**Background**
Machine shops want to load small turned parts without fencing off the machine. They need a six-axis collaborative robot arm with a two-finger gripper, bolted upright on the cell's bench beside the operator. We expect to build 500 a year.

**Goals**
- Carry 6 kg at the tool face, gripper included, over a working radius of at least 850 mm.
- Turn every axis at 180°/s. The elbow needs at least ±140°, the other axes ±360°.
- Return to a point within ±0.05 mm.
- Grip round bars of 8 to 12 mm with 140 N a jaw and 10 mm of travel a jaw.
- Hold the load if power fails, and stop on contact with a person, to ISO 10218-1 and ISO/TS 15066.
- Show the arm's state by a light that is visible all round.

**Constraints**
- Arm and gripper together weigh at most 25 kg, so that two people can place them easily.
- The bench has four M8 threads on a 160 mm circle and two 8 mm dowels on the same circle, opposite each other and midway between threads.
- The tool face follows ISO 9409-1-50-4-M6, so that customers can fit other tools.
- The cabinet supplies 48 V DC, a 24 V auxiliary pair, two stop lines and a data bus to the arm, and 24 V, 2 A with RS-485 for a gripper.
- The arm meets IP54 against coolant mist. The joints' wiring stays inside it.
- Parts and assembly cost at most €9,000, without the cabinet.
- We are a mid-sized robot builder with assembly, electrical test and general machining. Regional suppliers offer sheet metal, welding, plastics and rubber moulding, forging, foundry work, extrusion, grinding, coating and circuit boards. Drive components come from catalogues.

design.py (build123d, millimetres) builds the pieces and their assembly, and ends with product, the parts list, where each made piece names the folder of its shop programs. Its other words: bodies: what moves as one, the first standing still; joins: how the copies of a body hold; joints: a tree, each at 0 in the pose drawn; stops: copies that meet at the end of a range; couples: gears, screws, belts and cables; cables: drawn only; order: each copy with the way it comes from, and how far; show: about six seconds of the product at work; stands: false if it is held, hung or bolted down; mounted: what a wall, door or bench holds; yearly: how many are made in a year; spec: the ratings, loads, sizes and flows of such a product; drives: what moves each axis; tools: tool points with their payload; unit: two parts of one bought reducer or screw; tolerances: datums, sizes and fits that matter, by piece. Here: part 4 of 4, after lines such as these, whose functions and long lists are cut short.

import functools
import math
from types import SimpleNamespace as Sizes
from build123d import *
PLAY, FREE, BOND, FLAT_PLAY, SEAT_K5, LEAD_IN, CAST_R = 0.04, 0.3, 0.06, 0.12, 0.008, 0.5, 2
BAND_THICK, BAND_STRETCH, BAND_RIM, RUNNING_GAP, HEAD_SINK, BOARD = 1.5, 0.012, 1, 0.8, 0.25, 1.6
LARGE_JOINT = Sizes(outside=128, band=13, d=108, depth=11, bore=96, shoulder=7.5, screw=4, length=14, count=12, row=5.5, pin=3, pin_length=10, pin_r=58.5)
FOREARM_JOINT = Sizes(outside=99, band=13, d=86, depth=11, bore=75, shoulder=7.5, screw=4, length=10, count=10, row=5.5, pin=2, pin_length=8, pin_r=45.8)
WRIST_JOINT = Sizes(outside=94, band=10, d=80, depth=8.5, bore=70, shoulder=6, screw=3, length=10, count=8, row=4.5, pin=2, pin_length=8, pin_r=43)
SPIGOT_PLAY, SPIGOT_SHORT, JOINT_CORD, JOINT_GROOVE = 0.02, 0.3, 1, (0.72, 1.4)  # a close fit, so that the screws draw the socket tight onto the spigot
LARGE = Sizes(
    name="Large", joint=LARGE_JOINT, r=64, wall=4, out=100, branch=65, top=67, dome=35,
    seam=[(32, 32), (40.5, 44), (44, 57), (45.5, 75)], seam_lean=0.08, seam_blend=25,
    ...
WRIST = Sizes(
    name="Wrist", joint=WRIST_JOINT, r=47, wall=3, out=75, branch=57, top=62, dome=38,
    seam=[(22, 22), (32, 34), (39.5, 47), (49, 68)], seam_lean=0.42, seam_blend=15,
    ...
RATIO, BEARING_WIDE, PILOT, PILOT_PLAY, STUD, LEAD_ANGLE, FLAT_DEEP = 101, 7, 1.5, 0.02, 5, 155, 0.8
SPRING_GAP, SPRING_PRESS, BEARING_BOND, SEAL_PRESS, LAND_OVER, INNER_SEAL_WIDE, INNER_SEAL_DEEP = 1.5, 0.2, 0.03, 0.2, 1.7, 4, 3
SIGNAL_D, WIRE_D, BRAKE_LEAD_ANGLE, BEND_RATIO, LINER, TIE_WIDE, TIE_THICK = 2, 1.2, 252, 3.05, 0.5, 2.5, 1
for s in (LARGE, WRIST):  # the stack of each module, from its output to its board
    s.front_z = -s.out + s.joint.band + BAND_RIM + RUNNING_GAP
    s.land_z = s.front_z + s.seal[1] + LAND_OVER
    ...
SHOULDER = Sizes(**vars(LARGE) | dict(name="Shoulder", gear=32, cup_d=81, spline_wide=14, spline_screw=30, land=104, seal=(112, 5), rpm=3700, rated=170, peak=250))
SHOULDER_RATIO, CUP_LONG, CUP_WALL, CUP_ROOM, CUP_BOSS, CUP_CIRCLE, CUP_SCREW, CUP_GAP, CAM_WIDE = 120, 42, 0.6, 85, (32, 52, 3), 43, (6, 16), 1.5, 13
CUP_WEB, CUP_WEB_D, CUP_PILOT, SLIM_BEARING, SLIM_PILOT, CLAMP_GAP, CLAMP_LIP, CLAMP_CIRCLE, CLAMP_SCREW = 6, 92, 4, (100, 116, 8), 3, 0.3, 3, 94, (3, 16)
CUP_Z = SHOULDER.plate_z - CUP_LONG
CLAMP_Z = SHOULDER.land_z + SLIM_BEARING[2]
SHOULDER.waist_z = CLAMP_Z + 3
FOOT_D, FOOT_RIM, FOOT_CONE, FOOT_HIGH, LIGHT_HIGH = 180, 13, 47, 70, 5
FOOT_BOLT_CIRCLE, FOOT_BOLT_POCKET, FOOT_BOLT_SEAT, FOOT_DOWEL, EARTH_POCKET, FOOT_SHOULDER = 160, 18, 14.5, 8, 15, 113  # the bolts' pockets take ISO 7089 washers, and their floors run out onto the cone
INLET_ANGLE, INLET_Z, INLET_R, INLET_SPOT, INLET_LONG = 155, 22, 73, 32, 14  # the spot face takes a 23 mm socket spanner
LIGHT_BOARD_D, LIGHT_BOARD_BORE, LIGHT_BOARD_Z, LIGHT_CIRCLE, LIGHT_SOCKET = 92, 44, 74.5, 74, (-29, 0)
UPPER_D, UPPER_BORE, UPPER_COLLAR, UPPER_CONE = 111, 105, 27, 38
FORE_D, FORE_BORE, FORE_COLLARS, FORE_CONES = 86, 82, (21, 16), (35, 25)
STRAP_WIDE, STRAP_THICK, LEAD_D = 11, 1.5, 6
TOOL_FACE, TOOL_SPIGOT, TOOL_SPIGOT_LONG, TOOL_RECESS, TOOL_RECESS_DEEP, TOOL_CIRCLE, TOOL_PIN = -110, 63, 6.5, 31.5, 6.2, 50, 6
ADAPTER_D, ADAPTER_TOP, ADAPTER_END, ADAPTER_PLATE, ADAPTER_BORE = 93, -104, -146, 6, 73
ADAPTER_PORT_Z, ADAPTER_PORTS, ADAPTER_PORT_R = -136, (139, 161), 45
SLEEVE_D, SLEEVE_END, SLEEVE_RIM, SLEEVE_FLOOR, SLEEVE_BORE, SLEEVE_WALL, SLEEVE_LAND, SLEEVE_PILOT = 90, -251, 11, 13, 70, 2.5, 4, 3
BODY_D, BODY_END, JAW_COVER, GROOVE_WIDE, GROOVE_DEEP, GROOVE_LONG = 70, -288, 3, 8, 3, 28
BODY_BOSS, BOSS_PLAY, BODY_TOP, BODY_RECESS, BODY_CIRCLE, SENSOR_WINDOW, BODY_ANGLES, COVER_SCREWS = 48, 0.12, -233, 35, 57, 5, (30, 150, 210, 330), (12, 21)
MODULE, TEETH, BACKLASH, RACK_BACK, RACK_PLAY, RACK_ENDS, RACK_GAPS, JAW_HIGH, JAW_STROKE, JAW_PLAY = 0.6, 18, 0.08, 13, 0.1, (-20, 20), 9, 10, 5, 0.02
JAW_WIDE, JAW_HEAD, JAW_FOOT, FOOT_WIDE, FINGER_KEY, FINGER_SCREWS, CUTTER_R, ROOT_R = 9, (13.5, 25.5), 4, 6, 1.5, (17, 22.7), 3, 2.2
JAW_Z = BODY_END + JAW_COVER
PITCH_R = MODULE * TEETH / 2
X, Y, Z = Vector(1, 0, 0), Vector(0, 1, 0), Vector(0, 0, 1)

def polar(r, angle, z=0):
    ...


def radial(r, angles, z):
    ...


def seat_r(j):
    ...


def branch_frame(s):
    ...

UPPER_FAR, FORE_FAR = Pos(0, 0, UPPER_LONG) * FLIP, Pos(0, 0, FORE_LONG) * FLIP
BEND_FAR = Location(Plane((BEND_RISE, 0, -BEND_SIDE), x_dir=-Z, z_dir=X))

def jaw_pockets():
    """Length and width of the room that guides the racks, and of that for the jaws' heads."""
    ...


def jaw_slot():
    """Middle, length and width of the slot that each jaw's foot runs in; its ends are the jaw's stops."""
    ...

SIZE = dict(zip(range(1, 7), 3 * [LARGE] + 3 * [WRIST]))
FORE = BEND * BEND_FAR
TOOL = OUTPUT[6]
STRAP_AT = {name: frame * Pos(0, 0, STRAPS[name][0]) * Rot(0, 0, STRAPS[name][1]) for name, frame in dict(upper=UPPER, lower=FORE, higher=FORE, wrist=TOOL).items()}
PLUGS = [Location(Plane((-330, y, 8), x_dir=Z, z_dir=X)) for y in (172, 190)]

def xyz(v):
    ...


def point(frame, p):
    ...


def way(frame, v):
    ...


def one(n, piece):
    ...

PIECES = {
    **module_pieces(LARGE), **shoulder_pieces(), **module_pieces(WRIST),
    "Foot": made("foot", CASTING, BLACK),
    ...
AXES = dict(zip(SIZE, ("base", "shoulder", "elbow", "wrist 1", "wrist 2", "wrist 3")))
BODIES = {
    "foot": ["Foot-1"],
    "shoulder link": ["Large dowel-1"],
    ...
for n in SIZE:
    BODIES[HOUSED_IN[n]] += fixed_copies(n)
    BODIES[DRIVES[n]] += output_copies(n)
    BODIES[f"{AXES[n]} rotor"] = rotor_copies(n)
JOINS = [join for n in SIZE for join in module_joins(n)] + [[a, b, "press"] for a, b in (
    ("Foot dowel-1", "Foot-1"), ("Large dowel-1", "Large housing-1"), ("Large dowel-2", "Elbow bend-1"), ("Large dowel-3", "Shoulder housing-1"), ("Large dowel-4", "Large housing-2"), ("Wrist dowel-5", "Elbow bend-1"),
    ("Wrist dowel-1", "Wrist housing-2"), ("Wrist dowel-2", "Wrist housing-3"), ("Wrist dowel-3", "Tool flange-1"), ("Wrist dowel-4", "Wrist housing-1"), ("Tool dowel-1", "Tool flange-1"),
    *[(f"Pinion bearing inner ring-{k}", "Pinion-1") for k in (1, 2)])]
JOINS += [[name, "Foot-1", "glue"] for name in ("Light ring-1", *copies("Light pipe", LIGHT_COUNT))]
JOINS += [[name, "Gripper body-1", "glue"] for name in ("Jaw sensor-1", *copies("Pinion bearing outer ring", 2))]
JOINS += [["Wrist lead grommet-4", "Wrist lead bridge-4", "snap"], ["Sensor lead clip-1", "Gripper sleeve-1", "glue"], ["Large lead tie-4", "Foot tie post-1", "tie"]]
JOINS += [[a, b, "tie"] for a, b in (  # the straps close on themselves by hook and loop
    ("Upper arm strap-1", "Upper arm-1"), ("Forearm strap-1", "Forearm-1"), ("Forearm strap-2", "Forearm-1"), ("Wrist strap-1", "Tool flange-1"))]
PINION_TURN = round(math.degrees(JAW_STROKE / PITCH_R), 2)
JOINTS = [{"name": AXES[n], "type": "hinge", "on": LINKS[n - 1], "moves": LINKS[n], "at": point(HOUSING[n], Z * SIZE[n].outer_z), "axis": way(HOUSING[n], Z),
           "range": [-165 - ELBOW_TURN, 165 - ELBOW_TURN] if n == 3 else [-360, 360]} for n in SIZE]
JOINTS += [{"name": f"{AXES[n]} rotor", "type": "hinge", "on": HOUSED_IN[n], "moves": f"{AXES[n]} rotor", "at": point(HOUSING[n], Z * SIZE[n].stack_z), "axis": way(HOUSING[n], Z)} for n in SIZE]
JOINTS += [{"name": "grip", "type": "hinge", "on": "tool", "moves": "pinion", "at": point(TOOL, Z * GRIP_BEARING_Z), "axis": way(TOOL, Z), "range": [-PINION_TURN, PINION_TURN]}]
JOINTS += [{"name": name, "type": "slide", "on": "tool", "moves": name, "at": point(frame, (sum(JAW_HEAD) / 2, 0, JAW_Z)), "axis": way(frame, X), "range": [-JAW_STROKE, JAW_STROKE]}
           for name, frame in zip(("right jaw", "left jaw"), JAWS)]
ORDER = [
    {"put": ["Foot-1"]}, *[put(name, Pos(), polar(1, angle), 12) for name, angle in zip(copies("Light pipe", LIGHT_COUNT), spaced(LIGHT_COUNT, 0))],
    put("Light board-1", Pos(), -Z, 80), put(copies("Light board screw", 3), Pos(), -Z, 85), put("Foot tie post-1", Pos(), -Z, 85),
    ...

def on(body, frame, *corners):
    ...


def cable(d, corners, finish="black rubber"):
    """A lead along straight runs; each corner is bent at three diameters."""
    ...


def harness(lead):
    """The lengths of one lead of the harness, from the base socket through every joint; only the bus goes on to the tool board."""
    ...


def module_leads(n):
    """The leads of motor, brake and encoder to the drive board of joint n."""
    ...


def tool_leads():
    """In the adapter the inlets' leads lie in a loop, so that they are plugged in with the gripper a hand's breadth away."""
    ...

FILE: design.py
def gripper_lead(k):
    """One of the two leads that run outside the arm, side by side, from their plugs to the gripper."""
    apart = (1 - 2 * k) * (LEAD_D / 2 + 0.1)
    under = lambda body, name, d, lean: [(body, STRAP_AT[name] * Pos(d / 2 + LEAD_D / 2 + 0.2, apart, STRAP_WIDE / 2), Z + Y * lean)]
    wound = lambda z, angle: ("forearm", FORE * Rot(0, 0, angle) * Pos(FORE_D / 2 + LEAD_D / 2 + 1, apart, z), Z - Y * 0.55)
    slack = lambda body, p, across: (body, Pos(Vector(p) + Vector(across).normalized() * apart * 1.1), None)
    loop = [slack("foot", (-405, 205, 10), (0, -1, 0)), slack("foot", (-440, 160, 28), (1, 0.3, 0))]  # slack for the base's swing, as the bow behind the wrist is for the wrist's
    places = [("foot", PLUGS[k], -Z), *loop, slack("foot", (-320, 88, 70), (1, 0.8, 0.2)), slack("foot", (-292, -20, 135), (1, 0.3, 0.2)), slack("upper arm", (-255, -50, 205), (1, 0.3, -0.5)), slack("upper arm", (-200, -64, 260), (1, 0, -0.9)),
              *under("upper arm", "upper", UPPER_D, 0.45), slack("upper arm", (-90, -55, 355), (1, 0.3, -1)), slack("upper arm", (0, -33, 442), (0.6, 0.8, -0.8)), slack("forearm", (45, 13, 531), (0, 1, -0.7)),
              slack("forearm", (47, 71, 608), (-0.4, 0.7, -0.6)), *under("forearm", "lower", FORE_D, -0.35), wound(111, 0), wound(167, -40), *under("forearm", "higher", FORE_D, -0.4),
              slack("forearm", (-16, 204, 874), (1, 0.3, 0)), slack("wrist link 1", (-42, 244, 916), (0.7, 0.7, 0)), slack("wrist link 1", (-110, 305, 928), (0.7, 0.7, 0)), slack("wrist link 2", (-225, 390, 935), (0.7, 0.7, 0)),
              slack("wrist link 2", (-240, 440, 870), (0.4, 0.9, 0.3))]
    places += [("tool", STRAP_AT["wrist"] * Pos(WRIST.r + LEAD_D / 2 + 0.2, -apart, STRAP_WIDE / 2), -Z), ("tool", TOOL * radial(ADAPTER_PORT_R, ADAPTER_PORTS, ADAPTER_PORT_Z)[k] * Pos(13, 0, 14), -X)]
    spots = [at.position for _, at, _ in places]
    heading = lambda i: (spots[i + 1] - spots[i]).normalized() + (spots[i] - spots[i - 1]).normalized()
    return {"d": LEAD_D, "finish": "black rubber", "through": [[body, xyz(at.position), way(at, heading(i) if along is None else along)] for i, (body, at, along) in enumerate(places)]}


# The cabinet holds the mains, the safety relay, a fuse for each rail, and the braking resistor, which lies on the arm's side of the contactor.
#   Its earth ends at the base socket's body and at the foot's earth screw.
# 48 V, 12 A lasting and 25 A at peak, behind a slow 15 A fuse: from the base socket by the red and the black core to the six drive boards.
#   The cores are loose, fine-stranded and PTFE-covered: 1.5 mm2 as far as the elbow and 1 mm2 beyond, with XT30 plugs (15 A, 30 A at peak) at every board.
#   Where the wire gets thinner, a fuse on the board guards it: 0.5 A for the brake, 1 A for the tool board.
# Bus: a blue bundle of loose cores, board to board: CAN pair, ground and the two 24 V stop lines; from wrist 3 on it also feeds the tool board.
#   A pair of its own brings 24 V, 30 mA to the light board.
#   Each length is threaded into its joint on the bench, is gripped on both sides of its joint, and has slack to be plugged in under the next cap.
# The stop button: the drives brake into the resistor; after 0.5 s the safety relay drops both stop lines, the 48 V and the gripper's 24 V.
#   On each board, and without its controller, line A cuts the gate drivers' supply; line B shuts the drivers down and opens the brake coil's high side.
#   So a motor that feeds the rail keeps neither torque nor a lifted brake. The gripper's brake holds the work.
#   To free a person, a hold-to-run key at the cabinet gives 48 V and line B alone: the chosen brake lifts, and the gate drivers stay dead.
# Each drive board makes 12 V, 0.3 A for its gate drivers and 3.3 V, 0.25 A for controller and encoder. Its three half bridges drive the motor by three cores:
#   shoulder 14.5 A lasting and 21 A at peak, base and elbow 12 A and 18 A, by ferrules in a 24 A screw terminal; wrist 3.5 A and 5 A on a Micro-Fit. Its brake switch drives the 48 V coil
#   by the brake lead; the encoder's lead brings both angles and the turn count to a serial input.
# The tool board makes 24 V, 1 A for the tool socket, and reads the guiding button; each has its lead.
# 24 V, 2 A and RS-485 for the gripper: from the controller by the two outer leads to the gripper board, which drives the gripper motor
#   by three cores, reads its encoder and lifts its brake by a second lead, and reads the jaw sensor by a third.
LIGHT_LEAD = on("foot", Rot(0, 0, INLET_ANGLE), (INLET_R - INLET_LONG, 0, INLET_Z + 5)) + on("foot", Pos(), (*LIGHT_SOCKET, INLET_Z + 5), (*LIGHT_SOCKET, LIGHT_BOARD_Z - BOARD))
CABLES = [*harness("plus"), *harness("minus"), *harness("bus"), cable(SIGNAL_D, LIGHT_LEAD), *[lead for n in SIZE for lead in module_leads(n)], *tool_leads(), gripper_lead(0), gripper_lead(1)]


def fit(d, z, size, at=Pos()):
    """A round face of that diameter, at that height along the Z of a frame."""
    return {"at": point(at, polar(d / 2, 90, z)), "size": size, "ra": 0.8}


def level(r, z, within=0.05):
    return {"at": xyz(polar(r, 100, z)), "place": within}


def drawing(face, *features):
    """The drawing's terms for a piece that seats on the face at (r, z), and is centred by its first feature."""
    return {"general": "ISO 2768-mK", "datums": [level(*face)["at"], features[0]["at"]], "features": list(features)}


def spigot_fit(j, at):
    return fit(j.d - SPIGOT_PLAY, 1.5, "h7", at)


def socket_fits(j, at):
    return fit(j.d, j.depth - 2, "H7", at), fit(j.d + 2 * JOINT_GROOVE[0], JOINT_GROOVE[1] / 2, "H9", at)


def guide(seat_z, beside, flank_z, wide, within, *features):
    """The drawing's terms for a piece of the jaws' guides: it seats on a level face, and two flanks lead it."""
    x = sum(FINGER_SCREWS) / 2
    return {"general": "ISO 2768-mK", "datums": [[x, beside, seat_z], [x, -wide / 2, flank_z]], "features": [{"at": [x, wide / 2, flank_z], "place": within}, *features]}


TOLERANCES = {
    "Jaw": guide(JAW_Z, JAW_WIDE - 2, BODY_END, FOOT_WIDE, JAW_PLAY / 2, {"at": [0, RACK_BACK - 2, JAW_Z + JAW_HIGH - 2 * JAW_PLAY], "place": JAW_PLAY / 2}),
    "Jaw cover": guide(JAW_Z, JAW_WIDE, JAW_Z - JAW_COVER / 2, jaw_slot()[2], JAW_PLAY),
    "Finger": guide(BODY_END - JAW_FOOT - FINGER_KEY, 0, BODY_END - JAW_FOOT - FINGER_KEY / 2, jaw_slot()[2], JAW_PLAY),
    "Gripper body": guide(JAW_Z, RACK_BACK + 3, JAW_Z + JAW_HIGH / 2, jaw_pockets()[0][1], JAW_PLAY, {"at": [0, RACK_BACK - 2, JAW_Z + JAW_HIGH], "place": JAW_PLAY}),
    "Foot": drawing((FOOT_BOLT_CIRCLE / 2, 0), spigot_fit(LARGE_JOINT, Pos(0, 0, FOOT_HIGH + LIGHT_HIGH))),
    "Upper arm": drawing((seat_r(LARGE_JOINT) - 1, 0), *socket_fits(LARGE_JOINT, Pos()), *socket_fits(LARGE_JOINT, UPPER_FAR)),
    "Elbow bend": drawing((seat_r(LARGE_JOINT) - 1, 0), spigot_fit(LARGE_JOINT, Pos()), spigot_fit(FOREARM_JOINT, BEND_FAR)),
    "Forearm": drawing((seat_r(FOREARM_JOINT) - 1, 0), *socket_fits(FOREARM_JOINT, Pos()), *socket_fits(WRIST_JOINT, FORE_FAR)),
    "Tool flange": drawing((TOOL_SPIGOT / 2 - 2, TOOL_FACE), fit(TOOL_RECESS, TOOL_FACE + 3, "H7"), fit(TOOL_SPIGOT - PILOT_PLAY, TOOL_FACE + 3, [-0.026, PILOT_PLAY]),  # 63 h8
                           spigot_fit(WRIST_JOINT, Pos(0, 0, -WRIST.out))),
    "Gripper adapter": drawing((TOOL_SPIGOT / 2 - 2, TOOL_FACE), fit(TOOL_SPIGOT, TOOL_FACE + 1.5, "H7"), fit(ADAPTER_BORE, ADAPTER_END + 2, "H8")),
    "Gripper sleeve": drawing((BODY_CIRCLE / 2, SLEEVE_END), fit(BODY_BOSS, SLEEVE_END + 5, "H8"), fit(ADAPTER_BORE - PLAY, ADAPTER_END + 1.5, "h8"))}
for s in (LARGE, WRIST):  # the levels are those that place the seals' lips and the running gap
    rim_r = s.gear_d / 2 - 1.5
    TOLERANCES |= {
        f"{s.name} housing": drawing((rim_r, s.seat_z), fit(s.gear_d, s.seat_z - 5, "H7"), fit(s.seal[0], s.front_z + 2, "H8"), spigot_fit(s.joint, branch_frame(s)), level(s.r - 1, s.front_z)),
        f"{s.name} motor housing": drawing((rim_r, s.flange_z), fit(s.stator_d, s.stack_z, "H7"), fit(s.rear_d, s.rear_bearing_z + 3, "H7"), level(rim_r, s.seat_z)),
        f"{s.name} front plate": drawing((rim_r, s.flange_z), fit(s.bearing_d + BEARING_BOND, s.front_bearing_z + 3, "H7"), fit(s.gear_d - PLAY, s.plate_z + 1, "h7"),
                                         fit(s.stator_d - PLAY, s.flange_z + 0.6, "h7"), fit(s.shaft_seal[0], s.front_bearing_z - 4, "H8"), level(rim_r, s.plate_z)),
        f"{s.name} output flange": drawing((s.spline_circle / 2 - 3, s.spline_z), fit(s.spline_d, s.spline_z + 0.6, "H7"), *socket_fits(s.joint, Pos(0, 0, -s.out)), fit(s.land, s.front_z + 2, "h9"),
                                           fit(s.inner_seal[1], s.spline_z - 1.5, "H8"), level(s.r - 1, s.front_z - RUNNING_GAP))}
TOLERANCES |= {
    "Shoulder housing": drawing((SHOULDER.gear_d / 2 - 1.5, SHOULDER.seat_z), fit(SHOULDER.gear_d, SHOULDER.seat_z - 5, "H7"), fit(SLIM_BEARING[1], CLAMP_Z - 3, "H7"),
                                spigot_fit(LARGE_JOINT, branch_frame(SHOULDER)), level(SLIM_BEARING[1] / 2 - 1.5, CLAMP_Z), level(SHOULDER.r - 1, SHOULDER.front_z)),
    "Shoulder output flange": drawing((SHOULDER.land / 2 - 1.2, SHOULDER.land_z), fit(SLIM_BEARING[0] - PILOT_PLAY, SHOULDER.land_z + 1, "h7"), fit(CUP_BOSS[0], CUP_Z - 2, "H7"),
                                      *socket_fits(LARGE_JOINT, Pos(0, 0, -SHOULDER.out)), fit(SHOULDER.land, SHOULDER.front_z + 2, "h9"), level(CUP_ROOM / 2 - 5, CUP_Z),
                                      level(SHOULDER.r - 1, SHOULDER.front_z - RUNNING_GAP)),
    "Shoulder cup hub": drawing((CUP_BOSS[0] / 2 + 1, CUP_Z + CUP_BOSS[2]), fit(CUP_BOSS[0] - PILOT_PLAY, CUP_Z, "h7"), fit(SHOULDER.inner_seal[1], SHOULDER.spline_z - 1.5, "H8")),
    "Shoulder clamp ring": drawing((SHOULDER.land / 2 - 1, CLAMP_Z), fit(SLIM_BEARING[0] - BEARING_BOND, CLAMP_Z - 2, "h7")),
    "Shoulder lock ring": drawing((SLIM_BEARING[1] / 2 - 1, SHOULDER.land_z), fit(SHOULDER.seal[0], SHOULDER.front_z + 3, "H8"))}
RATED = SIZE | {2: SHOULDER}

product = {
    "name": "Six-axis collaborative robot arm with a two-finger gripper",
    "yearly": 500,
    "pieces": PIECES,
    "bodies": BODIES,
    "joins": JOINS,
    "joints": JOINTS,
    "stops": [{"joint": name, "at": end, "between": [f"Jaw-{k}", "Jaw cover-1"]} for k, name in ((1, "right jaw"), (2, "left jaw")) for end in (-JAW_STROKE, JAW_STROKE)],
    "couples": [{"follows": f"{AXES[n]} rotor", "drive": AXES[n], "ratio": {1: -RATIO, 2: SHOULDER_RATIO}.get(n, RATIO), "between": [one(n, "wave generator"), one(n, "flexspline" if n == 1 else "circular spline")], "unit": True}
                for n in SIZE]
    + [{"follows": name, "drive": "grip", "ratio": -round(math.radians(PITCH_R), 5), "between": [f"Jaw-{k}", "Pinion-1"]} for k, name in ((1, "right jaw"), (2, "left jaw"))],
    # Rated and peak are the limits of the gears, and at the shoulder those of the motor's current; as on arms of this class, the controller lowers acceleration with load and reach.
    "drives": [{"joint": AXES[n], "by": [one(n, "stator"), one(n, "rotor")], "rated": RATED[n].rated, "peak": RATED[n].peak, "speed": 180, "brake": True} for n in SIZE]
    + [{"joint": "grip", "by": ["Gripper motor-1", "Gripper motor shaft-1"], "rated": 2.5, "peak": 3.4, "speed": 320, "brake": True}],
    "tools": [{"on": "Tool flange-1", "at": point(TOOL, Z * TOOL_FACE), "payload_kg": 6}],
    "cables": CABLES,
    "order": ORDER,
    "tolerances": TOLERANCES,
    "show": [{"move": {"base": -35, "shoulder": 22, "elbow": 48, "wrist 1": 70, "wrist 3": 40, "grip": -PINION_TURN}, "seconds": 1.4},
             {"move": {"shoulder": 32, "elbow": 56, "wrist 1": 88}, "seconds": 0.6},
             {"move": {"grip": PINION_TURN}, "seconds": 0.5},
             {"move": {"base": 10, "shoulder": 5, "elbow": 25, "wrist 1": 30, "wrist 2": 50, "wrist 3": -60}, "seconds": 1.2},
             {"move": {"base": 55, "shoulder": 30, "elbow": 52, "wrist 1": 82, "wrist 2": 0, "wrist 3": -90}, "seconds": 1.2},
             {"move": {"grip": -PINION_TURN}, "seconds": 0.5},
             {"move": {name: 0 for name in (*AXES.values(), "grip")}, "seconds": 1.4}],
    "stands": False,
    "mounted": ["Foot-1"],
    "spec": {"grams": 22500,
             "volts": 48, "watts": 200,
             "ip": 54,  # of the arm; the gripper's sleeve is open
             "mates": [["Tool flange-1", f"PCD {TOOL_CIRCLE}"], ["Foot-1", f"PCD {FOOT_BOLT_CIRCLE}"]],
             "work": [{"drive": "grip", "by": "motor", "out": "right jaw", "travel": 2 * JAW_STROKE, "newtons": 140, "rated": 2500}]}}
